**Arc welding robot on a floor track**

**Who needs it**
- Builders of welding lines for structural steel. They set the station in their own fenced cells and sell the whole line.
- Beams and columns are too long for a fixed robot, and turning them round costs crane time.

**What it is**
- A welding robot that travels beside the work on a 15 m floor track, complete with control, welding power and wire.
- 100 stations a year. Mid-priced: buyers compare it with a fixed robot plus a separately bought track.

**Performance**
- Reach 2 m; payload 6 kg, centred up to 250 mm from the tool face.
- At least 10 m of usable travel, at 0.8 m/s or more between seams.
- The wire tip returns to a taught point within ±0.3 mm.
- Welds at 450 A with 1.2 mm wire, and gets into corners between flanges without snagging.
- Keeps its own torch clean.

**Fits into**
- A strip of floor 1.25 m wide when parked, on concrete up to 8 mm out of level.
- Standard 250 kg wire drums, up to 520 mm across.
- Hall supply: 380 V three-phase, 63 A; shielding gas; compressed air.
- The cell's guards and stop buttons, and the line's network.

**Delivery**
- Travels on a 13.6 m lorry bed. No single lift over 2 t.

**Environment**
- Welding hall at 5 to 40 °C, with spatter and conductive dust. Control electronics protected to IP54.

**Safety**
- ISO 10218-1 and IEC 60204-1.
- The operator isolates, stops and resets the station from outside the fence, with controls 0.6 to 1.7 m above the floor.

**Design reasoning**

**What the brief asks of the machine**

Three loads size most of it; link masses are estimates.

- Travel: about 1.4 t moves if everything rides along. At 1 m/s it carries ½ × 1,400 × 1² = 700 J into the end stops.
- Tilt: the stretched arm, stopped hard, brings about 3.4 kN m to its foot.
- Wrist: 6 kg centred 250 mm from the face, which lies 100 mm from axis 5, gives 6 × 9.81 × 0.35 = 21 N m.

**What rides and what stays**

| Choice | Taken | Weighed | Why it loses |
|---|---|---|---|
| Control, welder, wire | on the carriage | at the track's end | wire would be pushed through more than 10 m of conduit, and every motor lead would flex |
| Track drive | rack and pinion | ball screw | a 40 mm screw 15 m long whirls near 22 rpm; 0.8 m/s at 40 mm lead needs 1,200 |
| Bed | 9 m + 6 m, bolted | one piece | too long for the lorry; at about 145 kg/m it weighs 2.2 t |
| Torch cable | through axes 4 and 6 | outside the forearm | its loop catches between flanges |
| Wrist fork | one-sided | two-sided | a second cheek shuts the side by which the wrist enters a corner |

Only seven lines run in the energy chain: power, work lead, gas, air, network, safety and limit switch.

**A straight track on a crooked floor**

Two tube beams on eleven sleepers carry rails 754 mm apart. The tilt puts 3,430 / 0.754 = 4.5 kN on one side, where each guide block is rated at 47 kN. Welding bows the frame, so the rail and rack strips start at 20 mm and are milled to 14.5 on the finished section. A land 3.5 mm high between rack and master rail locates both.

Jack bolts level the feet. The hoods hang 2 mm above the floor, so the bed is set from the floor's high spot and raised elsewhere by up to 10 mm, where the anchor studs end.

The deck runs under the covers' lips, which keep spatter off the rails. The rack has its own roof. Two 460 J buffers at each end take the 700 J.

**Seven drives**

| Axis | Needs, about | Gives, rated (peak) | Through |
|---|---|---|---|
| 7 | 1.4 t × 1 m/s² + drag = 1.6 kN | 1.6 (4.5) kN | planetary 10:1, 28-tooth pinion |
| 1 | 160 kg m² × 7 rad/s² = 1,100 N m, in ramps only | 900 (2,400) N m | spur pair, hollow cycloidal, 127:1 |
| 2 | 960 N m, arm level | 1,225 (3,060) N m | cycloidal 121:1 |
| 3 | 260 N m, forearm level | 412 (1,030) N m | cycloidal 126:1 |
| 4 | 21 load + 2 wrist + 9 fork + 2 gear friction = 34 N m | 37 (60) N m | strain wave and spur pair, 112:1 |
| 5 | 21 + 2 = 23 N m | 26 (74) N m | belt and strain wave, 120:1 |
| 6 | 6 kg, 0.1 m off axis = 6 N m | 14 (32) N m | planetary, belt, bevel pair, 67.5:1 |

The reducers' own bearings carry axes 1 to 3. Axis 4 runs in a crossed roller and a ball bearing.

Axis 4's gears have 0.12 mm of play at a radius of 63 mm. At the wire tip, up to about 590 mm off the axis, that is 0.12 × 590 / 63 = 1.1 mm, far over the target. Its pinion is therefore split, and six springs, each pressed by 7 mm of the 7.5 it may take, push the halves on opposite flanks. They hold 6 × 154 N × 0.0295 m × 84 / 60 = 38 N m at the axis; a heavier load, as in hard ramps, lets the play back in. The full payload brings 32, but that rests on estimated masses, so the springs aim at the 37 N m that axis 4's drive is rated for; with a rate 10% low, as ISO 10243 allows, they hold only 34. Four of them, pressed by 5 mm, would hold only 18. With 2% lost on each flank, their push costs 2 × 38 × 0.02 = 1.5 N m of friction, which the drive can spare. The track pinion's plate slides toward the rack to set that mesh.

**Iron near the foot, aluminium further out**

| Pieces | Material | Process | What it asks of the shape |
|---|---|---|---|
| Bed | S355 tube, S235 plate | sawn, cut, welded, then milled | stock on the seats |
| Side covers | S235, 3 mm | roll formed | one section over 3 m |
| Hoods, cabinets | DC01 sheet | laser cut, bent | flat patterns, open corners |
| Deck, pedestal | S235, S355 column | cut, welded, machined | fitted faces only on pads and pedestal top |
| Base, turret, lower arm | ductile iron | sand cast, machined | 1.5° draft, 3 mm of stock |
| Elbow, fork, wrist housing | A356 | sand cast, machined | the same, but 0.5° of draft inside the fork |
| Forearm | 6061-T6 | tube and flanges welded, then milled | square flanges, screws clear of the weld |
| Gears of axes 1, 4 and 7 | 42CrMo4 | hobbed, induction hardened | run-out for the hob |
| Cable tube liners, fork collar | acetal | turned | eased mouths |

At 100 a year a foundry pattern pays for itself; a die-casting tool doesn't. Iron is stiff and cheap where its weight loads no arm joint but axes 1 and 2. Everything beyond axis 3 loads two level joints, so its castings and tube are aluminium.

Motors, reducers, rails, racks, torch, feeder, cameras, torch cleaner and power source are bought.

**Lines that twist and lines that bend**

The chain lies on its side in the trough and bends at 150 mm, 7.5 times its thickest cable. The arm's lines rise through axis 1. Its 167° spread over at least 0.53 m is 315° a metre, within the 360° of the cables chosen. Over axes 2 and 3 they hang in free bows that only bend. The 20 mm torch cable runs straight from the feeder into a 50 mm bore.

**Two cabinets, two ways to cool**

The controller is sealed. Its 400 W leave by a heat exchanger and the walls: 400 / (20 + 12) = 12.5 K above the hall. The welder makes about 4 kW, too much for that, so 1,000 m³/h of hall air blows through its own cabinet. Baffles keep intake and exhaust apart.

**Stopping from outside the fence**

A separate stand holds isolator, stop, reset and pendant. Guards and stop buttons feed two channels, which take the drives' torque off, drop the brakes and open the contactors. A key lets the operator jog the carriage back off an overtravel switch.

**Building and servicing it**

Bed sections are bolted, levelled and anchored; then come rails, racks, blocks, deck and track drive. The arm is built from the base up, joint by joint. The wrist is a unit of its own, on four screws. Tray, cabinets and drum go on last. Axes 1 to 3 are greased from outside, and a pump oils guides and rack. Reamed holes at each arm joint take a zeroing gauge.

**Check against the brief**

| Target | Verdict |
|---|---|
| Reach 2 m | met: 170 + 770 + √(220² + 1,050²) = 2,013 mm to the wrist centre |
| Travel 10 m | met: 11.5 m between overtravel switches |
| 0.8 m/s | met: 1 m/s |
| 6 kg | not shown: axis 4 needs 34 of its rated 37 N m on estimated masses, axis 5 23 of 26; fork and wrist must be weighed, lightened if they bring more, then tested with the torch cable's stiffness on top |
| ±0.3 mm | to be tested; with the wrist bent sideways the full payload brings 32 N m to axis 4, whose springs hold 38, or 34 at their weakest, against its 1.1 mm of play: too close until fork and wrist are weighed; stronger springs are needed if the load comes to 34 |
| 450 A | to be tested: source and torch are rated 500 A, but the work lead's heating in the closed chain is unproven; work it out for a 40 °C hall, and add copper if it runs too hot |
| No snagging | to be tested; the bows at the elbow and the torch cable over the wrist stay exposed, and need guards if they catch |
| Torch cleaning | met: reamer and wire cutter on the carriage |
| 1.25 m strip | met: 1.09 m over the hoods; the operator's stand is apart |
| Floor 8 mm out | met: 10 mm |
| Drum 520 mm | met by the seat, 524 mm; a drum wider than 470 mm needs its own hood, which isn't in the model yet |
| 63 A supply | about 46 A expected; to be tested |
| Gas, air, guards, network | met: each has its own entry |
| Lorry, 2 t lift | met: 9 m, about 1.3 t; loaded carriage about 1.4 t |
| 40 °C, IP54 | about 53 °C inside; the ratings of drives and breakers at that heat must be checked, and a larger exchanger fitted if they fall short; then to be tested |
| Controls 0.6 to 1.7 m | met: about 1.1 m |
| ISO 10218-1, IEC 60204-1 | to be tested, once the stop circuit's performance level is worked out |
| Mid-range price | not costed; to be done before release |

The whole station should weigh about 4,150 kg.

These weak spots stay open:

- Milling the seats of a 9 m section takes a large gantry mill.
- Axis 1's bearings are rated for 2,450 N m of tilt in service and 4,900 in a stop. The arm stays under the first, at about 2,070, only with ramps of 0.4 s, which the controller must enforce.
- The rising fork passes the scanner on its boom by an estimated 16 mm. That gap must be worked out over all poses, and the boom set further out if it closes.
- The wire conduit has only about 0.3 m of slack at the arm's farthest pose, and at rest hangs close over the controller. It needs a longer run or a second support if it pulls tight or rubs.

design.py (build123d, millimetres) builds the pieces and their assembly, and ends with product, the parts list, where each made piece names the folder of its shop programs. Its other words: bodies: what moves as one, the first standing still; joins: how the copies of a body hold; joints: a tree, each at 0 in the pose drawn; stops: copies that meet at the end of a range; couples: gears, screws, belts and cables; cables: drawn only; order: each copy with the way it comes from, and how far; show: about six seconds of the product at work; stands: false if it is held, hung or bolted down; mounted: what a wall, door or bench holds; yearly: how many are made in a year; spec: the ratings, loads, sizes and flows of such a product; drives: what moves each axis; tools: tool points with their payload. Part 1 of 7:

FILE: design.py
"""Seven-axis arc welding robot: a hollow-wrist arm of 2 m reach on a 15 m floor track, with its controller, wire drum and welder."""

import functools
import math
from bisect import bisect
from itertools import accumulate

from build123d import *


X, Y, Z = Vector(1, 0, 0), Vector(0, 1, 0), Vector(0, 0, 1)
CUT = Mode.SUBTRACT
PITCH = {3: 0.5, 4: 0.7, 5: 0.8, 6: 1, 8: 1.25, 10: 1.5, 12: 1.75, 16: 2, 20: 2.5}  # ISO 261, coarse
CLEAR = {3: 3.4, 4: 4.5, 5: 5.5, 6: 6.6, 8: 9, 10: 11, 12: 13.5, 16: 17.5}  # ISO 273, medium
CAP_HEAD = {3: (5.5, 2.5), 4: (7, 3), 5: (8.5, 4), 6: (10, 5), 8: (13, 6), 10: (16, 8), 12: (18, 10), 16: (24, 14)}  # ISO 4762: head, key
BUTTON_HEAD = {3: (5.7, 1.65, 2), 4: (7.6, 2.2, 2.5), 5: (9.5, 2.75, 3), 6: (10.5, 3.3, 4), 10: (17.5, 5.5, 6)}  # ISO 7380: head, height, key
HEXAGON = {6: (10, 5.2, 4), 12: (18, 10.8, 7.5), 16: (24, 14.8, 10), 20: (30, 18, 12.5)}  # ISO 4032 and 4017: across flats, nut, head
KEY = {8: (2, 1), 10: (3, 1.4), 12: (4, 1.8), 16: (5, 2.3), 19: (6, 2.8), 22: (6, 2.8), 32: (10, 3.3)}  # DIN 6885, by shaft: width, depth in the hub
CLINCH = {4: (5.4, 7.9), 5: (6.4, 8.7)}  # self-clinching nuts: hole, body
KEY_PLAY = 0.3  # over a key's top
DOWEL_FLOAT, DOWEL_PLAY = 1, 0.02  # of a dowel in its slot, along and across
LEAD_IN = 0.5
DRAFT = 1.5
STOCK = 3  # on cast faces that are machined
ZERO_D = 7  # reamed on both sides of each joint; a gauge's pins enter both only at the axis's zero, where the encoder is set


# ---------------------------------------------------------------- places and features


def facing(way, *points):
    """Places whose z axis points out of the work along way."""
    return [Location(Plane(origin=point, z_dir=way)) for point in points]


def around(count, circle, plane=Plane.XY, start=0):
    """Places on a bolt circle."""
    return [Location(plane) * Rot(0, 0, start + 360 * k / count) * Pos(circle / 2, 0) for k in range(count)]


def grid(xs, ys, z):
    return facing(Z, *[(x, y, z) for x in xs for y in ys])


def row(count, pitch):
    """Evenly spaced about zero."""
    return [(k - (count - 1) / 2) * pitch for k in range(count)]


def raised(places, by):
    return [place * Pos(0, 0, by) for place in places]


def behind(places, t):
    """On the other face of a sheet."""
    return [place * Pos(0, 0, -t) * Rot(180, 0, 0) for place in places]


def within(frames, places):
    """Each place in each frame."""
    return [frame * place for frame in (frames if isinstance(frames, list) else [frames]) for place in places]


def face_at(way, origin):
    """A plane through origin that looks along way; its x is the product's x, or else its y."""
    return Plane(origin=origin, x_dir=Y if abs(way.X) else X, z_dir=way)


def block(xs, ys, zs, mode=Mode.ADD):
    with Locations((min(xs), min(ys), min(zs))):
        Box(*(abs(b - a) for a, b in (xs, ys, zs)), align=Align.MIN, mode=mode)


def rod(d, z0, z1, plane=Plane.XY, mode=Mode.ADD):
    with Locations(plane.offset((z0 + z1) / 2).location):
        Cylinder(d / 2, abs(z1 - z0), mode=mode)


def drilled(places, d, depth):
    with Locations(*places):
        Cylinder(d / 2, depth, align=(Align.CENTER, Align.CENTER, Align.MAX), mode=CUT)


def tapped(places, m, depth):
    """Blind threads; the core hole goes three pitches deeper."""
    drilled(places, m, depth)
    drilled(places, round(m - PITCH[m] + 0.01, 1), depth + 3 * PITCH[m])


def dowel_slot(places, d):
    """At the second of two dowels; it points at the first."""
    first, second = places
    with BuildSketch(mode=Mode.PRIVATE) as slot:
        SlotOverall(d + DOWEL_FLOAT, d + DOWEL_PLAY)
    return Plane(origin=second.position, x_dir=second.position - first.position, z_dir=Plane(second).z_dir) * slot.sketch


def dowelled(places, d, depth):
    """The first dowel locates a piece in a reamed hole; the second only clocks it, in a slot, so that their distance may stray."""
    drilled(places[:1], d, depth)
    extrude(dowel_slot(places, d), depth, dir=-Plane(places[1]).z_dir, mode=CUT)


def keyway(d, z0, z1):
    width, depth = KEY[d]
    block((0, d / 2 + depth), (-width / 2, width / 2), (z0, z1), CUT)


def key(d, z0, z1):
    width, depth = KEY[d]
    block((0, d / 2 + depth - KEY_PLAY), (0.02 - width / 2, width / 2 - 0.02), (z0, z1))


def outline(*corners):
    """A sketch through corners (x, y), or (x, y, radius) where they are rounded."""
    twice_area = sum(a[0] * b[1] - a[1] * b[0] for a, b in zip(corners, corners[1:] + corners[:1]))
    with BuildSketch(mode=Mode.PRIVATE) as sketch:
        Polygon(*[c[:2] for c in (corners if twice_area > 0 else corners[::-1])], align=None)
        for x, y, *radius in corners:
            if radius:
                fillet(sketch.vertices().sort_by_distance((x, y, 0))[0], radius[0])
    return sketch.sketch


def oblong(xs, ys, radius):
    (x0, x1), (y0, y1) = xs, ys
    return outline((x0, y0, radius), (x1, y0, radius), (x1, y1, radius), (x0, y1, radius))


def hull(r1, r2, apart):
    """Two circles, the first at the origin and the second along x, and the tangents between them."""
    s = (r1 - r2) / apart
    c = math.sqrt(1 - s * s)
    with BuildSketch(mode=Mode.PRIVATE) as sketch:
        with BuildLine():
            ThreePointArc((r1 * s, r1 * c), (-r1, 0), (r1 * s, -r1 * c))
            Line((r1 * s, -r1 * c), (apart + r2 * s, -r2 * c))
            ThreePointArc((apart + r2 * s, -r2 * c), (apart + r2, 0), (apart + r2 * s, r2 * c))
            Line((apart + r2 * s, r2 * c), (r1 * s, r1 * c))
        make_face()
    return sketch.sketch


def box_section(w, h, wall, radius):
    with BuildSketch(mode=Mode.PRIVATE) as sketch:
        RectangleRounded(w, h, radius)
        RectangleRounded(w - 2 * wall, h - 2 * wall, radius - wall, mode=CUT)
    return sketch.sketch


def folded(t, radius, *line):
    """The section of a sheet whose left face follows line, with bends of that inner radius."""
    points = [Vector(p) for p in line]
    ways = [(b - a).normalized() for a, b in zip(points, points[1:])]
    left, right = [], []
    for point, before, after in zip(points, ways[:1] + ways, ways + ways[-1:]):
        other = point + (before + after).cross(Z) * (t / (1 + before.dot(after)))
        turn = round(before.cross(after).Z, 6)
        left.append((point.X, point.Y, *[radius + t * (turn < 0)] * bool(turn)))
        right.append((other.X, other.Y, *[radius + t * (turn > 0)] * bool(turn)))
    return outline(*left, *right[::-1])


def contour(outside, inside=((0, 0),), edge=LEAD_IN):
    """The half section (radius, z) of a turned piece, with lead-ins on its edges.
    outside: (diameter, up to z) from z = 0; inside: the same for the bore, whose last step runs to the end. A press seat ends in a taper."""
    length = outside[-1][1]
    steps = lambda pairs: [(d / 2, z) for (d, top), (below, low) in zip(pairs, [(-1, 0), *pairs]) for z in (low + 2 * (abs(d - below) < 0.2), top)]
    sharp = [Vector(p) for p in steps(outside) + steps([*inside[:-1], (inside[-1][0], length)])[::-1]]
    points = []
    for before, corner, after in zip(sharp[-1:] + sharp, sharp, sharp[1:] + sharp[:1]):
        if corner.X > 0 and (corner - before).normalized().cross((after - corner).normalized()).Z > 0.9:
            points += [corner + (other - corner).normalized() * edge for other in (before, after)]
        else:
            points.append(corner)
    return [(round(p.X, 3), round(p.Y, 3)) for p in points]


def turned(points, plane=Plane.XY, mode=Mode.ADD):
    """Revolves a half section about the plane's normal."""
    revolve(Plane(plane.origin, plane.x_dir, -plane.y_dir) * outline(*points), Axis(plane.origin, plane.z_dir), mode=mode)


def drafted(sketch, plane, depth, edge=0, angle=DRAFT):
    """A casting's lump: the sketch drawn depth along the plane's normal, or against it, with draft and a rounded far edge."""
    face = (plane * sketch).face()
    way = plane.z_dir * math.copysign(1, depth)
    lump = Solid.extrude_taper(face if face.normal_at().dot(way) > 0 else -face, way * abs(depth), angle)
    return lump.fillet(edge, lump.faces().sort_by(Axis(plane.origin, way))[-1].edges()) if edge else lump


OVER = 25  # how far above its level a facing cut clears
MOUTH = 1  # a step this deep is only the lead-in of a bore that is cut from its other end


def stepped(plane, steps):
    """A facing cut and the bores under it, as (diameter, level) from the outside in; each bore has a lead-in."""
    (first, top), *bores = steps
    points = [(0, top + OVER), (first / 2, top + OVER), (first / 2, top)]
    for d, level in bores:
        points += [(d / 2 + LEAD_IN, top), (d / 2, top - LEAD_IN), (d / 2, level)]
        top = level
    turned([*points, (0, top)], plane, CUT)


CORD, GROOVE_W, GROOVE_DEPTH = 2.5, 3.4, 1.9  # an O-ring and its groove, ISO 3601-2


def machined(flats=(), seats=(), grooves=()):
    """Cuts a casting's flats (plane, sketch), seats (plane, steps) and O-ring grooves (plane, mean diameter)."""
    for plane, sketch in flats:
        extrude(plane * sketch, OVER, dir=plane.z_dir, mode=CUT)
    for plane, steps in seats:
        stepped(plane, steps)
    for plane, d in grooves:
        turned([((d + side * GROOVE_W) / 2, z) for side, z in ((-1, 0), (-1, -GROOVE_DEPTH), (1, -GROOVE_DEPTH), (1, 0))], plane, CUT)


def across(y):
    """The plane of x and z at y; it looks toward the near side."""
    return Plane.XZ.offset(-y)


def disc(d, x=0, y=0):
    with BuildSketch(mode=Mode.PRIVATE) as sketch:
        with Locations((x, y)):
            Circle(d / 2)
    return sketch.sketch


def polar(radius, angle):
    return radius * math.cos(math.radians(angle)), radius * math.sin(math.radians(angle))


def flank_slope(helix):
    """Of teeth with a pressure angle of 20 degrees, seen along the gear's axis."""
    return math.tan(math.radians(20)) / math.cos(math.radians(helix))


def pitch_radius(module, teeth, helix=0):
    return module * teeth / 2 / math.cos(math.radians(helix))


def involute(module, teeth, backlash, helix):
    """A gear's section with a tooth on +x; its tips stand a little proud of the blank."""
    pitch = pitch_radius(module, teeth, helix)
    base, tip, root = pitch / math.hypot(1, flank_slope(helix)), pitch + 1.1 * module, pitch - 1.25 * module
    roll = lambda r: math.degrees(math.tan(math.acos(min(base / r, 1))) - math.acos(min(base / r, 1)))
    half = lambda r: 90 / teeth - math.degrees(backlash / 2 / pitch) + roll(pitch) - roll(r)
    low, edges = max(base, root), []
    for k in range(teeth):
        mid = 360 * k / teeth
        for side in (-1, 1):
            edges.append(Edge.make_three_point_arc(*[polar(r, mid + side * half(r)) for r in (low, (low + tip) / 2, tip)]))
            if low > root:
                edges.append(Edge.make_line(polar(root, mid + side * half(low)), polar(low, mid + side * half(low))))
        edges.append(Edge.make_line(polar(tip, mid - half(tip)), polar(tip, mid + half(tip))))
        edges.append(Edge.make_line(polar(root, mid + half(low)), polar(root, mid + 360 / teeth - half(low))))
    return Face(Wire(edges))


def cut_teeth(module, teeth, backlash, z0, z1, helix=0):
    """Straight, or right-handed."""
    pitch = pitch_radius(module, teeth, helix)
    gaps = Pos(0, 0, z0) * Face(Wire.make_circle(pitch + 2 * module), [involute(module, teeth, backlash, helix).outer_wire()])
    if helix:
        add(Solid.extrude_linear_with_rotation(gaps, (0, 0, z0), Z * (z1 - z0), math.degrees((z1 - z0) * math.tan(math.radians(helix)) / pitch)), mode=CUT)
    else:
        extrude(gaps, z1 - z0, dir=Z, mode=CUT)


def section(x, y0, y1, z0, z1, n, mid, slope):
    """The outline across X at x: y0 to y1 wide at height mid, z0 to z1 high. n: 2 an ellipse, 6 nearly square. Both halves lean in from mid by slope."""
    y, half, edges = (y0 + y1) / 2, (y1 - y0) / 2, []
    for high in (z1 - mid, z0 - mid):
        lean = min(slope * abs(high), 0.6 * half)
        turns = [k * math.pi / 400 for k in range(401)]
        rise = [abs(math.sin(t)) ** (2 / n) if 0 < k < 400 else 0 for k, t in enumerate(turns)]
        fine = [Vector(x, y + (half - lean * r) * math.copysign(abs(math.cos(t)) ** (2 / n), math.cos(t)), mid + high * r) for t, r in zip(turns, rise)]
        run = [0, *accumulate((b - a).length for a, b in zip(fine, fine[1:]))]
        spots = [(bisect(run, s := run[-1] * k / 12) - 1, s) for k in range(1, 12)]
        points = [fine[0], *(fine[i] + (fine[i + 1] - fine[i]) * ((s - run[i]) / (run[i + 1] - run[i])) for i, s in spots), fine[-1]]
        ways = [Vector(0, -lean, way * high).normalized() * (run[-1] / 12) for way in (1, -1)]
        edges.append(Edge.make_spline(points, ways, parameters=list(range(13)), scale=False))
    return Wire(edges)


def even(rows, count):
    """Rows at even steps, on curves that pass through the given ones and never overshoot them."""
    steps = [b[0] - a[0] for a, b in zip(rows, rows[1:])]
    rates = [[(v - u) / h for u, v in zip(a, b)] for a, b, h in zip(rows, rows[1:], steps)]
    slopes = [rates[0], *([2 * p * q / (p + q) if p * q > 0 else 0 for p, q in zip(a, b)] for a, b in zip(rates, rates[1:])), rates[-1]]
    out = []
    for i in range(count):
        s, k = i * sum(steps) / (count - 1), 0
        while k < len(steps) - 1 and s > steps[k]:
            s, k = s - steps[k], k + 1
        t, h = s / steps[k], steps[k]
        out.append([(1 + 2 * t) * (1 - t) ** 2 * a + t * (1 - t) ** 2 * h * p + t * t * (3 - 2 * t) * b + t * t * (t - 1) * h * q for a, b, p, q in zip(rows[k], rows[k + 1], slopes[k], slopes[k + 1])])
    return out


def flowing(rows, fullness, parting, wall=0, count=12):
    """A smooth upright body through rows (z, x0, x1, y0, y1), widest at y = parting; with wall, the room inside it."""
    upright = Plane(origin=(0, 0, 0), x_dir=Z, z_dir=Y)
    slope = math.tan(math.radians(DRAFT))
    return Solid.make_loft([upright * section(z, x0 + wall, x1 - wall, y0 + wall, y1 - wall, fullness, parting, slope) for z, x0, x1, y0, y1 in even(rows, count)])


# ---------------------------------------------------------------- standard parts


def socket(flats, top, depth):
    with BuildSketch(Plane.XY.offset(top), mode=Mode.PRIVATE) as hexagon:
        RegularPolygon(flats / 2, 6, major_radius=False)
    extrude(hexagon.sketch, -depth, mode=CUT)


def make_cap_screw(m, length):
    head, flats = CAP_HEAD[m]
    with BuildPart() as screw:
        rod(head, 0, m)
        rod(m, -length, 0)
        socket(flats, m, 0.55 * m)
    return screw.part


def make_button_screw(m, length):
    head, height, flats = BUTTON_HEAD[m]
    with BuildPart() as screw:
        turned([(0, -length), (m / 2, -length), (m / 2, 0), (head / 2, 0), (head / 2, 0.15 * height), (0.42 * head, 0.55 * height), (0.24 * head, height), (0, height)])
        socket(flats, height, 0.6 * height)
    return screw.part


def make_nut(m):
    flats, height, _ = HEXAGON[m]
    with BuildPart() as nut:
        with BuildSketch():
            RegularPolygon(flats / 2, 6, major_radius=False)
            Circle(m / 2, mode=CUT)
        extrude(amount=height)
    return nut.part


def make_hexagon_bolt(m, length):
    flats, _, height = HEXAGON[m]
    with BuildPart() as bolt:
        with BuildSketch():
            RegularPolygon(flats / 2, 6, major_radius=False)
        extrude(amount=height)
        rod(m, -length, 0)
    return bolt.part


def make_stud(m, length):
    with BuildPart() as stud:
        turned(contour([(m, length)]), Plane.XY.offset(-length))
    return stud.part


def make_pin(d, length):
    with BuildPart() as pin:
        turned(contour([(d, length)]))
    return pin.part


def make_washer(bore, d, t):
    with BuildPart() as washer:
        rod(d, 0, t)
        rod(bore, 0, t, mode=CUT)
    return washer.part


def make_clinch_nut(m):
    hole, body = CLINCH[m]
    with BuildPart() as nut:
        turned([(m / 2, -0.9), (hole / 2, -0.9), (hole / 2, 0), (body / 2, 0), (body / 2, 2), (m / 2, 2)])
    return nut.part


def make_earth_stud():
    """M6; its wide flange is masked from the paint, and gives the lug a bare seat."""
    with BuildPart() as stud:
        rod(14, 0, EARTH_FLANGE)
        rod(6, 0, EARTH_STUD_L)
    return stud.part


EARTH_HOLE = 6.4  # hole in the palm
EARTH_B = 10  # palm width
EARTH_T = 1.7  # palm thickness
EARTH_L = 23  # length overall
EARTH_TUBE = 5.5  # tube diameter
EARTH_INNER = 3.8  # tube bore
EARTH_BARREL = 8  # tube length for the crimp


def make_earth_lug():
    end = EARTH_L - EARTH_B / 2
    with BuildPart() as lug:
        with BuildSketch():
            Circle(EARTH_B / 2)
            with Locations((EARTH_B / 4, 0)):
                Rectangle(EARTH_B / 2 + 0.2, EARTH_B)
            Circle(EARTH_HOLE / 2, mode=Mode.SUBTRACT)
        extrude(amount=EARTH_T)
        with BuildSketch(Plane.YZ.offset(EARTH_B / 2)):  # the flat palm opens into the tube
            with Locations((0, EARTH_T / 2)):
                RectangleRounded(EARTH_B, EARTH_T, 0.2 * EARTH_T)
        with BuildSketch(Plane.YZ.offset(end - EARTH_BARREL)):
            with Locations((0, EARTH_TUBE / 2)):
                RectangleRounded(EARTH_TUBE, EARTH_TUBE, EARTH_TUBE / 2 - 0.02)  # as good as round
        loft()
        with BuildSketch(Plane.YZ.offset(end - EARTH_BARREL)):
            with Locations((0, EARTH_TUBE / 2)):
                Circle(EARTH_TUBE / 2)
        extrude(amount=EARTH_BARREL)
        with BuildSketch(Plane.YZ.offset(end)):
            with Locations((0, EARTH_TUBE / 2)):
                Circle(EARTH_INNER / 2)
        extrude(amount=-EARTH_BARREL, mode=Mode.SUBTRACT)
        with Locations((end - EARTH_BARREL + 1.3, 0, EARTH_TUBE)):
            Cylinder(0.8, EARTH_TUBE, mode=Mode.SUBTRACT)  # to see that the wire is home
    return lug.part


FEATHER_B = 3  # width
FEATHER_H = 3  # height
FEATHER_L = 18  # length over the round ends
FEATHER_CHAMFER = 0.2  # chamfer of the long edges


def make_feather_key():
    with BuildPart() as key:
        with BuildSketch():
            SlotOverall(FEATHER_L, FEATHER_B)
        extrude(amount=FEATHER_H)
        chamfer(key.faces().sort_by(Axis.Z)[0].edges() + key.faces().sort_by(Axis.Z)[-1].edges(), FEATHER_CHAMFER)
    return key.part


def make_bush(bore, d, length, collar, t):
    """The collar stands on z = 0."""
    with BuildPart() as bush:
        turned([(bore / 2, -length), (d / 2, -length), (d / 2, 0), (collar / 2, 0), (collar / 2, t), (bore / 2, t)])
    return bush.part


def make_grommet(bore, hole, flange, sheet=3):
    with BuildPart() as grommet:
        turned(contour([(flange, 3), (hole, 3 + sheet), (flange, 6 + sheet)], [(bore + 0.5, 0)]), Plane.XY.offset(-3))
    return grommet.part


def make_bearing_ring(bore, d, width, inner):
    """One ring of a rolling bearing, with its share of the rolling row."""
    mid, ridge = ((bore + d) / 4, (d - bore) / 16) if bore > 25 else (0.34 * bore + 0.16 * d + 0.03, 0)
    side, play = (bore / 2, -0.03) if inner else (d / 2, 0.03)
    track = [(mid + play + rise, z * width) for rise, z in ((0, 1), (0, 0.7), (ridge, 0.5), (0, 0.3), (0, 0))]
    with BuildPart() as ring:
        turned([(side, 0, 0.3), (side, width, 0.3), *(track if ridge else track[::4])])
    return ring.part


def make_shaft_seal(bore, d, width):
    r, h = bore / 2, (d - bore) / 2
    with BuildPart() as seal:
        turned([(r + a * h, b * width) for a, b in ((1, 0), (1, 1), (0.72, 1), (0.72, 0.28), (0.3, 0.28), (0.3, 0.95), (0.2, 0.95), (0, 0.72), (0.17, 0.28), (0.17, 0))])
    return seal.part


def make_o_ring(groove):
    """Unsqueezed, on the floor of a face groove of that mean diameter."""
    with BuildPart() as ring:
        with Locations((0, 0, CORD / 2 - GROOVE_DEPTH)):
            Torus(groove / 2, CORD / 2)
    return ring.part


def make_buffer(d, height, m, stud):
    with BuildPart() as buffer:
        turned([(0, -stud), (m / 2, -stud), (m / 2, 0), (d / 2, 0), (d / 2, height, d / 10), (0, height)])
    return buffer.part


def make_gland(m, bore):
    with BuildPart() as gland:
        with BuildSketch():
            RegularPolygon(m / 2 + 2, 6, major_radius=False)
        extrude(amount=5)
        turned([(0, -8), (m / 2, -8), (m / 2, 5), (m / 2 + 1, 5), (m / 2 + 1, 20, 4), (0, 20)])
        rod(bore, -8, 20, mode=CUT)
    return gland.part


def make_grease_nipple():
    """DIN 71412 A, M6."""
    with BuildPart() as nipple:
        with BuildSketch():
            RegularPolygon(3.5, 6, major_radius=False)
        extrude(amount=3)
        turned([(0, -5.5), (3, -5.5), (3, 1), (2.4, 4), (2.4, 6), (3.25, 8), (2.2, 10.5), (0, 10.5)])
    return nipple.part


def make_angled_nipple():
    """DIN 71412 C, M6; its head points along x."""
    with BuildPart() as nipple:
        extrude(oblong(row(2, 9), row(2, 9), 1), 13.5)
        rod(6, -5.5, 0)
        turned([(0, 0), (2.4, 0), (2.4, 9), (3.25, 11), (2.2, 13.5), (0, 13.5)], face_at(X, (0, 0, 9.5)))
    return nipple.part


def make_hose_elbow(thread_length):
    """For an 8 mm hose, which leaves along x."""
    m, mouth = GREASE_THREAD, HOSE_MOUTH
    with BuildPart() as elbow:
        extrude(oblong(row(2, m + 4), row(2, m + 4), 2), mouth.Z + 7)
        rod(m, -thread_length, 0)
        rod(m + 3, 0, mouth.X, face_at(X, (0, 0, mouth.Z)))
        rod(m - 4, -thread_length, mouth.Z, mode=CUT)
        rod(m - 4, 0, mouth.X, face_at(X, (0, 0, mouth.Z)), CUT)
    return elbow.part


def make_screw_cap():
    with BuildPart() as cap:
        with BuildSketch():
            RegularPolygon(GREASE_THREAD / 2 + 2, 6, major_radius=False)
        extrude(amount=CAP_THREAD + 3)
        rod(GREASE_THREAD, 0, CAP_THREAD, mode=CUT)
    return cap.part


GREASE_THREAD, CAP_THREAD, HOSE_MOUTH = 10, 10, Vector(20, 0, 14)
# Pipe clamps to DIN 3015-1, of groups 4 and 5, with a rubber insert; seat: the height of the screws' heads.
PACK_CLAMP, HARNESS_CLAMP = dict(group=4, bore=26, length=59, height=42, pitch=40, seat=35), dict(group=5, bore=42, length=71, height=58, pitch=52, seat=45)
CLAMP_WIDTH, CLAMP_THREAD = 30, 10
CLIP_BAND, CLIP_WALL, CLIP_TAB = 15, 3, 2  # rubber-lined clips to DIN 3016


def clamp_screws(clamp, z=0):
    return grid(row(2, clamp["pitch"]), [0], z)


def make_pipe_clamp(clamp):
    """Both halves as one, shut on lines that run along y"""
    height = clamp["height"]
    with BuildPart() as halves:
        extrude(oblong(row(2, clamp["length"]), row(2, CLAMP_WIDTH), 4), height)
        rod(clamp["bore"], -CLAMP_WIDTH, CLAMP_WIDTH, face_at(Y, (0, 0, height / 2)), CUT)
        chamfer([edge for edge in halves.edges().filter_by(GeomType.CIRCLE) if edge.radius > 10], 3)
        drilled(clamp_screws(clamp, height), CLEAR[6], height)
        drilled(clamp_screws(clamp, height), 11, height - clamp["seat"])
    return halves.part


def clip_screw(bore, z=0):
    return Pos(bore / 2 + CLIP_WALL + 8, 0, z)


def make_cable_clip(bore):
    """Its lines run along y, over the origin."""
    eye, hole = face_at(Y, (0, 0, bore / 2 + CLIP_WALL)), clip_screw(bore, CLIP_TAB)
    with BuildPart() as clip:
        rod(bore + 2 * CLIP_WALL - 0.2, *row(2, CLIP_BAND), eye)
        extrude(oblong((-2, hole.position.X + 7), row(2, CLIP_BAND - 2), 2), CLIP_TAB)
        rod(bore, *row(2, CLIP_BAND), eye, CUT)
        drilled([hole], CLEAR[6], CLIP_TAB)
    return clip.part


STANDOFF, EARTH_STUD_L, EARTH_FLANGE, TOOTHED_WASHER = 10, 10, 1, (6.4, 11, 0.7)
EARTH_SEAT = EARTH_FLANGE + TOOTHED_WASHER[2]


def make_standoff(m=3, flats=5.5, length=STANDOFF, male=3, female=7):
    with BuildPart() as standoff:
        with BuildSketch():
            RegularPolygon(flats / 2, 6, major_radius=False)
        extrude(amount=length)
        rod(m, -male, 0)
        rod(m, length - female, length, mode=CUT)
    return standoff.part


# ---------------------------------------------------------------- servo motors and reducers, as bought

# Flanges to IEC 72: frame, pilot, bolt circle and screw. Each shaft has a key, and the large ones a thread in their end.
SERVO_130 = dict(frame=130, length=205, pilot=110, circle=145, m=8, holes=4, flange=12, shaft=22, reach=55, end=6)
SERVO_130_LONG = dict(SERVO_130, length=235)
SERVO_110 = dict(frame=110, length=195, pilot=95, circle=130, m=8, holes=4, flange=12, shaft=19, reach=55, end=6)
SERVO_60 = dict(frame=60, length=115, pilot=50, circle=70, m=4, holes=4, flange=7, shaft=10, reach=25, end=0)
SERVO_40 = dict(frame=40, length=110, pilot=30, circle=46, m=4, holes=2, flange=5, shaft=8, reach=25, end=0)
PILOT_HEIGHT = 3
COLLAR = 8  # from a large motor's face to its shaft's shoulder
BRAKE_FROM, ENCODER_FROM = 0.56, 0.78  # shares of a motor's length


def flange_places(unit, z, start=45):
    return around(unit["holes"], unit["circle"], Plane.XY.offset(z), start)


def servo_screws(servo):
    return [place * Rot(180, 0, 0) for place in flange_places(servo, -servo["flange"])]


def octagon(flats, diagonal):
    a, b = flats / 2, diagonal / math.sqrt(2) - flats / 2
    return outline((a, -b), (a, b), (b, a), (-b, a), (-a, b), (-a, -b), (-b, -a), (b, -a))


def servo_body(servo, less=0):
    return octagon(servo["frame"] - less, servo["circle"] - CAP_HEAD[servo["m"]][0] - 1 - less)


def servo_socket(servo, encoder=False):
    """Where the motor's or the encoder's plug ends."""
    return Vector((0.58 if encoder else 0.7) * servo["frame"], 0, -(0.89 if encoder else 0.45) * servo["length"])


def make_servo_stator(servo):
    frame, back = servo["frame"], -BRAKE_FROM * servo["length"]
    plug = servo_socket(servo)
    with BuildPart() as stator:
        extrude(octagon(frame, 1.17 * servo["circle"]), -servo["flange"])
        extrude(servo_body(servo), back)
        rod(servo["pilot"] - 0.04, 0, PILOT_HEIGHT)
        block((0, 0.56 * frame), (-0.15 * frame, 0.15 * frame), (plug.Z - 0.15 * frame, plug.Z + 0.15 * frame))
        rod(0.22 * frame, 0, plug.X, face_at(X, (0, 0, plug.Z)))
        rod(0.5 * frame + 1, back, -2 * servo["flange"], mode=CUT)
        rod(1.3 * servo["shaft"] + 0.06, back, PILOT_HEIGHT, mode=CUT)
        drilled(flange_places(servo, 0), CLEAR[servo["m"]], servo["flange"])
    return stator.part


def make_servo_brake(servo):
    with BuildPart() as brake:
        extrude(Pos(0, 0, -BRAKE_FROM * servo["length"]) * servo_body(servo, 1), (BRAKE_FROM - ENCODER_FROM) * servo["length"])
        rod(1.3 * servo["shaft"] + 0.06, -servo["length"], 0, mode=CUT)
    return brake.part


def make_servo_encoder(servo):
    r, front, back = 0.37 * servo["frame"], -ENCODER_FROM * servo["length"], -servo["length"]
    plug = servo_socket(servo, True)
    with BuildPart() as encoder:
        turned([(0, back), (r, back, r / 6), (r, front), (0, front)])
        rod(0.18 * servo["frame"], 0, plug.X, face_at(X, (0, 0, plug.Z)))
        rod(1.3 * servo["shaft"] + 1, front - 10, front, mode=CUT)
    return encoder.part


def make_servo_rotor(servo):
    d, reach = servo["shaft"], servo["reach"]
    with BuildPart() as rotor:
        rod(1.3 * d, -ENCODER_FROM * servo["length"] - 8, COLLAR if servo["end"] else PILOT_HEIGHT)
        rod(0.5 * servo["frame"], 1 - BRAKE_FROM * servo["length"], -2 * servo["flange"] - 1)
        rod(d, 0, reach)
        key(d, 0.3 * reach, reach - 2)
        if servo["end"]:
            drilled(grid([0], [0], reach), servo["end"], 3 * servo["end"])
    return rotor.part


def motor_sleeve(servo, d, z0, z1, face):
    """A reducer's input, bored for the shaft of a motor whose flange lies at z = face and looks up."""
    rod(d, z0, z1)
    rod(servo["shaft"], z0, face + servo["reach"] + 1, mode=CUT)
    keyway(servo["shaft"], z0, face + servo["reach"] + 1)


# Gearheads: the output's face lies on z = 0, the motor's at z = -length.
TRACK_HEAD = dict(frame=115, length=100, pilot=80, circle=100, m=8, holes=4, neck=40, shaft=32, shoulder=58, reach=84.5, end=10, ratio=10, servo=SERVO_130)
J4_HEAD = dict(frame=60, length=52, pilot=50, circle=70, m=5, holes=4, neck=30, shaft=16, shoulder=12, reach=25.5, end=5, ratio=80, servo=SERVO_60, flange=(40, 8))
J6_HEAD = dict(frame=40, length=52, pilot=30, circle=46, m=4, holes=2, neck=15, shaft=12, shoulder=5, reach=34, end=0, ratio=15, servo=SERVO_40)
J4_FLANGE_THREADS = around(6, 27, Plane.XY.offset(J4_HEAD["shoulder"]))  # axis 4's head drives by its flange; its shaft only centres the pinion


def head_threads(head):
    return flange_places(head, 0, 135)


def head_motor_threads(head):
    return [place * Rot(180, 0, 0) for place in flange_places(head["servo"], -head["length"])]


def make_gearhead_case(head):
    servo, back = head["servo"], -head["length"]
    with BuildPart() as case:
        extrude(octagon(head["frame"], 1.3 * head["frame"]), back)
        extrude(Pos(0, 0, back) * octagon(servo["frame"], 1.17 * servo["circle"]), 0.25 * head["length"])
        rod(head["pilot"] - 0.04, 0, PILOT_HEIGHT)
        rod(0.6 * head["frame"] + 0.06, back, -4, mode=CUT)
        rod(head["neck"] + 0.06, back, PILOT_HEIGHT, mode=CUT)
        rod(servo["pilot"], back, back + PILOT_HEIGHT + 1, mode=CUT)
        rod(0.6 * head["frame"] + 4.1, head_split(head) - 8.05, head_split(head) - 3.95, mode=CUT)
        drilled(head_threads(head), head["m"], 2.5 * head["m"])
        drilled(head_motor_threads(head), servo["m"], 2.5 * servo["m"])
    return case.part


def head_split(head):
    return head["servo"]["reach"] + 6 - head["length"]


def make_gearhead_output(head):
    with BuildPart() as output:
        rod(0.6 * head["frame"], head_split(head) + 0.5, -4.5)
        rod(head["neck"], -5, head["shoulder"])
        rod(head["shaft"], 0, head["reach"])
        if "flange" in head:
            d, t = head["flange"]
            rod(d, head["shoulder"] - t, head["shoulder"])
            drilled(J4_FLANGE_THREADS, 5, t)
        else:
            key(head["shaft"], head["shoulder"], head["reach"] - 1)
        if head["end"]:
            drilled(grid([0], [0], head["reach"]), head["end"], 3 * head["end"])
    return output.part


def make_gearhead_input(head):
    with BuildPart() as sleeve:
        rod(0.6 * head["frame"] + 4, head_split(head) - 8, head_split(head) - 4)
        motor_sleeve(head["servo"], 0.6 * head["frame"], COLLAR + 1 - head["length"], head_split(head), -head["length"])
    return sleeve.part


# Cycloidal reducers: the case's seat lies on z = 0, its pilot below, the carrier's face at z = face; motor: the motor's flange, below the seat.
# Axis 1's bearings take a tilt of 2,450 N m in service and 4,900 in a stop; the arm brings 2,070 with ramps of 0.4 s, and 3,430 at most.
J1_REDUCER = dict(d=250, flange=28, pilot=199, spigot=12, nose=23, circle=233, count=14, m=10, carrier=176, face=50, out_circle=130, out_count=9, out_m=12, ratio=36.75, bore=73)
J2_REDUCER = dict(d=221, flange=26, pilot=186, spigot=15, nose=33, circle=204, count=16, m=10, carrier=160, face=47, out_circle=126, out_count=12, out_m=10, ratio=121, bore=44, servo=SERVO_130_LONG, motor=72)
J3_REDUCER = dict(d=159, flange=20, pilot=133, spigot=12, nose=26, circle=145, count=16, m=6, carrier=112, face=39, out_circle=84, out_count=9, out_m=10, ratio=126, bore=36, servo=SERVO_110, motor=72)


def case_screws(reducer):
    return around(reducer["count"], reducer["circle"], Plane.XY.offset(reducer["flange"]), 180 / reducer["count"])


def carrier_threads(reducer):
    return around(reducer["out_count"], reducer["out_circle"], Plane.XY.offset(reducer["face"]))


def make_reducer_case(reducer):
    with BuildPart() as case:
        pilot, nose = reducer["pilot"], reducer["nose"]
        steps = [(pilot - 14, -reducer["spigot"]), (pilot - 0.04, 0), (reducer["d"], reducer["flange"]), (pilot - 3, reducer["face"] - 8)]
        turned(contour([(d, z + nose) for d, z in steps], [(reducer["carrier"] - 12, nose), (reducer["carrier"] + 0.06, 0)]), Plane.XY.offset(-nose))
        drilled(case_screws(reducer), CLEAR[reducer["m"]], reducer["flange"])
    return case.part


def make_reducer_carrier(reducer):
    nose = reducer["nose"]
    with BuildPart() as carrier:
        turned(contour([(reducer["carrier"] - 12.06, nose + 0.03), (reducer["carrier"] - 0.04, nose + reducer["face"])], [(reducer["bore"] + 0.06, 0)]), Plane.XY.offset(-nose))
        rod(reducer["bore"] + 6.1, 9.95, 20.05, mode=CUT)
        if "servo" in reducer:
            rod(reducer["bore"] + 2, reducer["face"] - 12, reducer["face"] - 2)
        drilled(carrier_threads(reducer), reducer["out_m"], 2.5 * reducer["out_m"])
    return carrier.part


def make_reducer_input(reducer):
    with BuildPart() as gear:
        motor_sleeve(reducer["servo"], reducer["bore"], 12 - reducer["motor"], reducer["face"] - 12.5, -reducer["motor"])
        rod(reducer["bore"] + 6, 10, 20)
    return gear.part


# Strain wave unit, hollow, size 20: the flange's seat lies on z = 0, the output looks up and has its pilot in a recess.
WAVE = dict(d=95, flange=8, circle=84, count=12, body=74, depth=25.5, face=19, output=62, pilot=36, recess=4, out_circle=46, shaft=26, bore=21, end=34, end_z=-31.5, end_circle=27.5, ratio=80)
WAVE_SCREWS = around(WAVE["count"], WAVE["circle"], Plane.XY.offset(WAVE["flange"]))
WAVE_OUTPUT_THREADS = around(8, WAVE["out_circle"], Plane.XY.offset(WAVE["face"]))
WAVE_INPUT_THREADS = around(6, WAVE["end_circle"], face_at(-Z, (0, 0, WAVE["end_z"])))


def make_wave_housing():
    with BuildPart() as housing:
        turned(contour([(WAVE["body"], WAVE["depth"] + WAVE["face"] - 1)], [(WAVE["shaft"] + 0.9, WAVE["depth"] + 2), (WAVE["output"] + 0.9, 0)]), Plane.XY.offset(-WAVE["depth"]))
        turned(contour([(WAVE["d"], WAVE["flange"])], [(WAVE["body"] - 4, 0)]))
        drilled(WAVE_SCREWS, 3.5, WAVE["flange"])
    return housing.part


def make_wave_output():
    with BuildPart() as output:
        turned(contour([(WAVE["output"], WAVE["face"] - 2.3)], [(WAVE["shaft"] + 0.9, WAVE["face"] - 2.3 - WAVE["recess"]), (WAVE["pilot"], 0)]), Plane.XY.offset(2.3))
        drilled(WAVE_OUTPUT_THREADS, 4, 6)
    return output.part


def make_wave_input():
    with BuildPart() as shaft:
        low = WAVE["end_z"]
        turned(contour([(WAVE["end"], -low - WAVE["depth"] - 0.4), (WAVE["shaft"], WAVE["face"] + 1 - low)], [(WAVE["bore"], 0)], 0.3), Plane.XY.offset(low))
        drilled(WAVE_INPUT_THREADS, 3, 4.5)
    return shaft.part

# ---------------------------------------------------------------- bed

MODULE, MODULES, SPLICE = 3000, 5, 9000
BED_LENGTH, BED_HALF, BED_TOP = MODULE * MODULES, 430, 280
MODULE_X = [(k + 0.5) * MODULE for k in range(MODULES)]
FEET_X = [250 + 1700 * k for k in range(6)] + [SPLICE + 250 + 1375 * k for k in range(5)]
SIDES = [Rot(0, 0, 0), Rot(0, 0, 180)]  # far, near
SLEEPER_W, SLEEPER_HALF, SLEEPER_T, SLEEPER_Z = 246, 535, 20, 20
JACK_Y, ANCHOR_X = 490, 75
ANCHOR_HEIGHT = 65  # the studs go on 125 into the concrete, and are drawn from the floor up
PAD = (220, 90, 10)
BEAM = (100, 120, 8, 12)  # width, height, wall, corner: hot-finished tube
BEAM_Y, BEAM_Z = 377, SLEEPER_Z + SLEEPER_T
BEAM_TOP = BEAM_Z + BEAM[1]
TROUGH = (MODULE - 4, 2 * BEAM_Y - BEAM[0], 8)
STRIP_STOCK, STRIP_T, RAIL_STRIP_W, RACK_STRIP_W = 20, 14.5, 60, 100  # the seats are milled on the welded bed, which takes out its bow
STRIP_X, STRIP_L = row(3, MODULE / 3), MODULE / 3 - 2  # three strips to a module, each one reach of the cutter
DATUM_H = 3.5  # of the land between the rack and the master rail, which both lie against
RAIL_Z = BEAM_TOP + STRIP_T
RACK_STRIP_Y = BEAM_Y + (RAIL_STRIP_W - RACK_STRIP_W) / 2
RAIL_W, RAIL_H, RAIL_SINK, BLOCK_H = 28, 26, 12, 45  # ISO 12090 size 30
RAIL_HOLES, STAGGER = row(38, 80), 1000  # the rails' joints miss the splice and each other
STRIP_HOLES = sorted((x + STAGGER + MODULE / 2) % MODULE - MODULE / 2 for x in RAIL_HOLES)
RAIL_CUTS = {"Short rail": (-MODULE / 2, STAGGER - MODULE / 2), "Middle rail": (STAGGER - MODULE / 2, MODULE / 2)}  # the two ends of each run are one rail, cut
BLOCK_THREADS = grid((-30, 30), (-20, 20), BLOCK_H)
RACK_LENGTH, RACK_SIDE, RACK_PITCH, RACK_SINK, RACK_LINE = 1500, 29, 10, 9, 303
RACK_MODULE, RACK_HOLE_Y = 3, 16
RACK_HELIX = math.degrees(math.acos(math.pi * RACK_MODULE / RACK_PITCH))
RACK_SLANT = math.tan(math.radians(RACK_HELIX))
RACK_SCREW_PITCH, RACK_PIN, RACK_PIN_IN = 125, (6, 40), 125
RACK_BACK = RACK_LINE + RACK_SIDE - RACK_MODULE
RACK_CENTRES = [BED_LENGTH / 2 + x for x in row(BED_LENGTH // RACK_LENGTH - 1, RACK_LENGTH)]  # with a half rack at each end, so that one bridges the splice
RACK_GUARD_T, RACK_GUARD_Y, RACK_GUARD_GAP = 1.5, (296, 345), 2  # a roof over the teeth, against spatter
RACK_GUARD_SCREWS = grid(row(3, 550), [339.5], DATUM_H + RACK_GUARD_T)
COVER_T, COVER_BEND, COVER_LIP, COVER_LOW = 3, 6, 100, 42
COVER_SCREW_X, COVER_SCREW_Z = row(5, 650), 144
COVER_SLOT = 10  # the middle screw sets a cover; the others stand in slots, which their heads hide
WINDOW_W, WINDOW_Z = 90, (155, 205)
LUG_T, LUG_W, LUG_TOP = 20, 50, 205
LUG_Y, LUG_BOLT_Y = BEAM_Y + BEAM[0] / 2, 28
LUG_BOLT_Z, LUG_DOWEL_Z = (70, 175), 122
LUG_X = [0, SPLICE - LUG_T, SPLICE, BED_LENGTH - LUG_T]
END_T = 20
EDGE_BREAK = 0.4  # on the outlines of the end panels and the stand's board, which are drawn square
# Cellular polyurethane: each takes 460 J at 18 kN, and the carriage brings 700 J at full speed. Diameter, height, thread, stud
END_BUFFER, END_BUFFER_Z = (70, 70, 12, 18), 239
STRIKER = (70, 70, 12)  # meets a buffer with its whole face
OVERRUN = 400  # from an overtravel switch to its buffer; the brake stops the carriage from full speed in 240
SWITCH_X, SWITCH_Y, SWITCH_SIDE, SWITCH_H = END_BUFFER[1] + STRIKER[2] + OVERRUN, -140, 40, 150
SWITCH_SCREWS = grid((-28, 28), [0], 5)
INLET_Z = 95
INLETS = {"power": (-285, 32), "work lead": (-200, 32), "gas": (-160, 20), "air": (-127, 20), "network": (-94, 20), "safety": (-20, 20)}  # y and thread of the glands
# The operator's stand is anchored outside the cell's fence, 4 m from axis 1 at the end of its travel. Isolator, buttons and pendant
# are about 1.1 m above the floor (IEC 60204-1 asks for 0.6 to 1.7)
STAND = Pos(BED_LENGTH + 2000, -2000, 0)
STAND_FOOT, STAND_POST, STAND_POST_H = (300, 300, 10), (80, 80, 3, 6), 1200
STAND_BOARD, STAND_BOARD_Z = (660, 280, 6), 1100
STAND_ANCHORS = grid(row(2, 230), row(2, 230), STAND_FOOT[2])
STAND_FACE = face_at(X, (STAND_POST[0] / 2 + STAND_BOARD[2], 0, STAND_BOARD_Z)).location
ISOLATOR, STOP_STATION, PENDANT = (100, 130, 80), (160, 70, 55), (230, 170, 45)  # width, height, depth
ISOLATOR_AT, STOP_STATION_AT, HOLDER_AT = Pos(260, 0), Pos(20, 0), Pos(-200, -70)  # on the board
HOLDER = (180, 40, 50, 3)  # width, back, lip, sheet
HOLDER_SCREWS = grid(row(2, 140), [-25], HOLDER[3])
HOOD_T, HOOD_HALF, HOOD_OUT, HOOD_TOP, HOOD_LOW, HOOD_CHAMFER, HOOD_HOLE = 2, 125, 546, 135, 2, 22, 45
HOOD_SCREW_Y = 450
# The energy chain lies on its side in the trough, toward the near side, where it has room for 7.5 diameters of its thickest cable
CHAIN_R, CHAIN_LINK, CHAIN_WINDOW, CHAIN_END = 150, (50, 91), (35, 75), 80  # bend; outside and inside, across and upright; length of an end link
CHAIN_Y = (-295, -295 + 2 * CHAIN_R)  # of the fixed and the moving run
CHAIN_GUIDE_PITCH, CHAIN_GUIDE = 1180, (1176, 360, 60, 2)  # length, width, height, sheet
CHAIN_GUIDE_X = [SPLICE + (k + 0.5) * CHAIN_GUIDE_PITCH for k in range(-7, 4)]
CHAIN_Z = BEAM_Z + TROUGH[2] + CHAIN_GUIDE[3] + 1 + CHAIN_LINK[1] / 2
CHAIN_SCREWS = facing(-Y, *[(x, -CHAIN_LINK[0] / 2, 0) for x in row(2, 40)])
CHAIN_ANCHOR = (CHAIN_END, 75, 40, 4)  # width, height, foot, sheet

COVER_SCREWS = facing(Y, *[(x, BED_HALF, COVER_SCREW_Z) for x in COVER_SCREW_X])
ANCHORS = grid((-ANCHOR_X, ANCHOR_X), [JACK_Y], BEAM_Z)
HOOD_SCREWS = [facing(X * side, (side * HOOD_HALF, HOOD_SCREW_Y, SLEEPER_Z + SLEEPER_T / 2))[0] for side in (-1, 1)]
LUG_BOLTS = facing(X, *[(0, LUG_BOLT_Y, z) for z in LUG_BOLT_Z])
END_BUFFERS = facing(X, *[(0, side * BEAM_Y, END_BUFFER_Z) for side in (-1, 1)])


def make_sleeper():
    with BuildPart() as sleeper:
        extrude(Pos(0, 0, SLEEPER_Z) * oblong((-SLEEPER_W / 2, SLEEPER_W / 2), (-SLEEPER_HALF, SLEEPER_HALF), 10), SLEEPER_T)
        drilled(within(SIDES, grid([0], [JACK_Y], BEAM_Z)), 20, SLEEPER_T)
        drilled(within(SIDES, ANCHORS), CLEAR[16], SLEEPER_T)
        tapped(within(SIDES, raised(HOOD_SCREWS, -HOOD_T)), 5, 12)
    return sleeper.part


def make_floor_pad():
    with BuildPart() as pad:
        with BuildSketch():
            RectangleRounded(*PAD[:2], 8)
            with Locations((-ANCHOR_X, 0), (ANCHOR_X, 0)):
                Circle(CLEAR[16] / 2, mode=CUT)
        extrude(amount=PAD[2])
    return pad.part


def make_bed_beam():
    with BuildPart() as beam:
        extrude(Plane.YZ * box_section(*BEAM), MODULE / 2, both=True)
        drilled(within(Pos(0, -BEAM_Y, -BEAM_Z - BEAM[1] / 2), raised(COVER_SCREWS, -COVER_T)), 6, BEAM[2] + 4)
    return beam.part


def make_trough_floor():
    with BuildPart() as floor:
        with BuildSketch():
            Rectangle(*TROUGH[:2])
        extrude(amount=TROUGH[2])
        drilled(within(grid(row(2, MODULE - 2 * SWITCH_X), [SWITCH_Y], TROUGH[2] - 5), SWITCH_SCREWS), 5, TROUGH[2])
    return floor.part


def on_strip(k, places):
    """Those of a module's places that lie on its strip k, from that strip's middle."""
    return [Pos(-STRIP_X[k], 0, 0) * place for place in places if abs(place.position.X - STRIP_X[k]) < STRIP_L / 2]


def make_rail_strip(k=0):
    with BuildPart() as strip:
        with BuildSketch():
            Rectangle(STRIP_L, RAIL_STRIP_W)
        extrude(amount=STRIP_T)
        drilled(on_strip(k, grid(STRIP_HOLES, [0], STRIP_T)), 8, STRIP_T)
    return strip.part


DATUM_Y = (RACK_BACK - RACK_STRIP_Y, BEAM_Y - RAIL_W / 2 - RACK_STRIP_Y)


def rack_screws(length, z):
    return grid(row(round(length / RACK_SCREW_PITCH), RACK_SCREW_PITCH), [RACK_HOLE_Y], z)


def rack_pins(length, z):
    return grid(row(2, length - 2 * RACK_PIN_IN), [RACK_HOLE_Y], z)


def strip_pins():
    """On a module's rack strips, to both sides of each joint between two racks."""
    return within(grid(row(2, RACK_LENGTH), [RACK_LINE - RACK_STRIP_Y], 0), grid(row(2, 2 * RACK_PIN_IN), [RACK_HOLE_Y], STRIP_T))

def make_rack_strip(k):
    screws = grid(STRIP_HOLES, [BEAM_Y - RACK_STRIP_Y], STRIP_T) + within(Pos(0, RACK_LINE - RACK_STRIP_Y, 0), rack_screws(MODULE, STRIP_T))
    with BuildPart() as strip:
        with BuildSketch():
            Rectangle(STRIP_L, RACK_STRIP_W)
        extrude(amount=STRIP_T)
        block(row(2, STRIP_L), DATUM_Y, (0, STRIP_T + DATUM_H))
        drilled(on_strip(k, screws), 8, STRIP_T)
        if pins := on_strip(k, strip_pins()):
            drilled(pins, RACK_PIN[0], STRIP_T)
        tapped(on_strip(k, within(grid(row(2, RACK_LENGTH), [-RACK_STRIP_Y], STRIP_T - RACK_GUARD_T), RACK_GUARD_SCREWS)), 4, 9)
    return strip.part


def make_rack_guard():
    (edge, foot), t, top = RACK_GUARD_Y, RACK_GUARD_T, RACK_SIDE + RACK_GUARD_GAP
    with BuildPart() as guard:
        extrude(Plane.YZ * folded(t, t, (foot, DATUM_H), (RACK_BACK + 1, DATUM_H), (RACK_BACK + 1, top), (edge, top)), RACK_LENGTH / 2 - 1, both=True)
        drilled(RACK_GUARD_SCREWS, CLEAR[4], t)
    return guard.part


def make_splice_lug():
    with BuildPart() as lug:
        block((0, LUG_T), (0, LUG_W), (BEAM_Z, LUG_TOP))
        drilled(raised(LUG_BOLTS, LUG_T), CLEAR[12], LUG_T)
        drilled(facing(X, (LUG_T, LUG_BOLT_Y, LUG_DOWEL_Z)), 12, LUG_T)
    return lug.part


def make_end_panel(side):
    """side: 1 at the left end, -1 at the right end, which takes the supply lines. The inner face lies on x = 0."""
    half = [(LUG_Y + LUG_W, BEAM_Z, 5), (LUG_Y + LUG_W, LUG_TOP, 5), (BED_HALF, LUG_TOP), (BED_HALF, BED_TOP, COVER_BEND + COVER_T)]
    with BuildPart() as panel:
        extrude(Plane.YZ * outline(*half, *[(-y, *rest) for y, *rest in half[::-1]]), -side * END_T)
        drilled(facing(X * side, *[(0, y * (LUG_Y + LUG_BOLT_Y), z) for y in (-1, 1) for z in LUG_BOLT_Z]), CLEAR[12], END_T)
        drilled(within(SIDES[side < 0], END_BUFFERS), END_BUFFER[2], END_T)
        for y, m in INLETS.values() if side < 0 else []:
            drilled(facing(-X, (0, y, INLET_Z)), m, END_T)
    return panel.part


def station_screws(z):
    return within(ISOLATOR_AT, ear_places(ISOLATOR, z)) + within(STOP_STATION_AT, ear_places(STOP_STATION, z))


def make_stand_foot():
    with BuildPart() as foot:
        with BuildSketch():
            RectangleRounded(*STAND_FOOT[:2], 20)
        extrude(amount=STAND_FOOT[2])
        drilled(STAND_ANCHORS, CLEAR[16], STAND_FOOT[2])
    return foot.part


def make_stand_post():
    with BuildPart() as post:
        extrude(box_section(*STAND_POST), STAND_POST_H)
    return post.part


def make_post_plug():
    """Its ribs are drawn as they lie in the tube"""
    side, _, wall, corner = STAND_POST
    with BuildPart() as plug:
        extrude(oblong(row(2, side), row(2, side), corner), 5)
        extrude(oblong(*[row(2, side - 2 * wall + 0.04)] * 2, corner - wall), -15)
        extrude(oblong(*[row(2, side - 4 * wall)] * 2, 1), -15, mode=CUT)
    return plug.part


def make_stand_board():
    """Its face lies on z = 0."""
    with BuildPart() as board:
        with BuildSketch():
            RectangleRounded(*STAND_BOARD[:2], 20)
        extrude(amount=-STAND_BOARD[2])
        drilled(station_screws(0) + within(HOLDER_AT, raised(HOLDER_SCREWS, -HOLDER[3])), 5, STAND_BOARD[2])
    return board.part


def switch_box(size):
    """A closed case that hangs by two ears."""
    w, h, d = size
    extrude(oblong(row(2, w), row(2, h), 6), d)
    block(row(2, 30), row(2, h + 32), (0, EAR_T))
    drilled(ear_places(size, EAR_T), CLEAR[5], EAR_T)


def mushroom(x, y, z):
    turned([(0, 0), (10, 0), (10, 12), (20, 12), (20, 24, 6), (0, 24)], Plane(origin=(x, y, z)))


def glands_under(size, *xs):
    return facing(-Y, *[(x, -size[1] / 2 - 20, size[2] / 2) for x in xs])


ISOLATOR_GLANDS, STATION_GLANDS = glands_under(ISOLATOR, -25, 25), glands_under(STOP_STATION, 55)


def make_isolator():
    with BuildPart() as isolator:
        switch_box(ISOLATOR)
        for mouth in ISOLATOR_GLANDS:
            rod(34, -21, 0, Plane(mouth))
        rod(60, ISOLATOR[2], ISOLATOR[2] + 8, Plane(origin=(0, 20, 0)))
        block(row(2, 12), (-10, 50), (ISOLATOR[2], ISOLATOR[2] + 28))
    return isolator.part


PENDANT_SOCKET, PENDANT_GLAND, PENDANT_LOOP = glands_under(STOP_STATION, -48)[0], face_at(-X, (-PENDANT[0] / 2 - 25, 35, PENDANT[2] / 2)).location, 600


def make_stop_station():
    """Stop button, reset button and overtravel release key; the pendant's socket is underneath, and that for the cell's door, light curtain and stop buttons on top."""
    w, h, d = STOP_STATION
    with BuildPart() as station:
        switch_box(STOP_STATION)
        mushroom(-48, 0, d)
        for x in (5, 50):
            rod(29, d, d + 12, Plane(origin=(x, 0, 0)))
        block((49, 51), row(2, 20), (d, d + 32))
        rod(23, -21, 0, Plane(PENDANT_SOCKET))
        rod(26, 0, h / 2 + 25, face_at(Y, (-48, 0, 30)))
        rod(22, -21, 0, Plane(STATION_GLANDS[0]))
    return station.part


def make_pendant():
    """It stands on y = 0, with its screen toward +z; under the stop button are the mode key and the start button, and on its edge are the enabling switch and the lead's gland."""
    w, h, d = PENDANT
    with BuildPart() as pendant:
        extrude(oblong(row(2, w), (0, h), 20), d)
        block((-100, 62), (35, 157), (d - 2, d), CUT)
        mushroom(88, h - 32, d)
        for y in (h - 72, h - 102):
            rod(20, d, d + 6, Plane(origin=(88, y, 0)))
        block((87, 89), (h - 79, h - 65), (d, d + 24))
        block((-w / 2 - 6, 0), (55, 125), (8, 28))
        rod(20, -26, 0, Plane(PENDANT_GLAND))
    return pendant.part


def make_pendant_holder():
    w, back, lip, t = HOLDER
    out = PENDANT[2] + 4 * t
    with BuildPart() as holder:
        extrude(Plane.YZ * folded(t, t, (lip, out), (0, out), (0, 0), (-back, 0)), w / 2, both=True)
        drilled(HOLDER_SCREWS, CLEAR[5], t)
    return holder.part


def make_overtravel_switch():
    """Inductive, upright on the trough's floor, with its head turned to the flag; it is sure to switch at 12 from it."""
    sides = row(2, SWITCH_SIDE)
    with BuildPart() as switch:
        block((-35, 35), sides, (0, 5))
        block(sides, sides, (0, SWITCH_H))
        drilled(SWITCH_SCREWS, CLEAR[5], 5)
    return switch.part


def cover_cuts(notch):
    """Half windows at both ends, as (x0, x1, z0, z1); notch: the end, -1 or 1, that clears a lug."""
    cuts = [(end * (MODULE - WINDOW_W) / 2, end * MODULE / 2, *WINDOW_Z) for end in (-1, 1)]
    return cuts + [(notch * (MODULE / 2 - LUG_T - 2), notch * MODULE / 2, COVER_LOW, WINDOW_Z[1])] * bool(notch)


def make_side_cover(notch=0):
    with BuildPart() as cover:
        extrude(Plane.YZ * folded(COVER_T, COVER_BEND, (BED_HALF - COVER_LIP, BED_TOP), (BED_HALF, BED_TOP), (BED_HALF, COVER_LOW)), MODULE / 2, both=True)
        for x0, x1, z0, z1 in cover_cuts(notch):
            block((x0, x1), (BED_HALF - COVER_T, BED_HALF), (z0, z1), CUT)
        with BuildSketch(across(BED_HALF)):
            with Locations((0, COVER_SCREW_Z)):
                Circle(CLEAR[6] / 2)
            with Locations(*[(x, COVER_SCREW_Z) for x in COVER_SCREW_X if x]):
                SlotOverall(COVER_SLOT, CLEAR[6])
        extrude(amount=COVER_T, mode=CUT)
    return cover.part
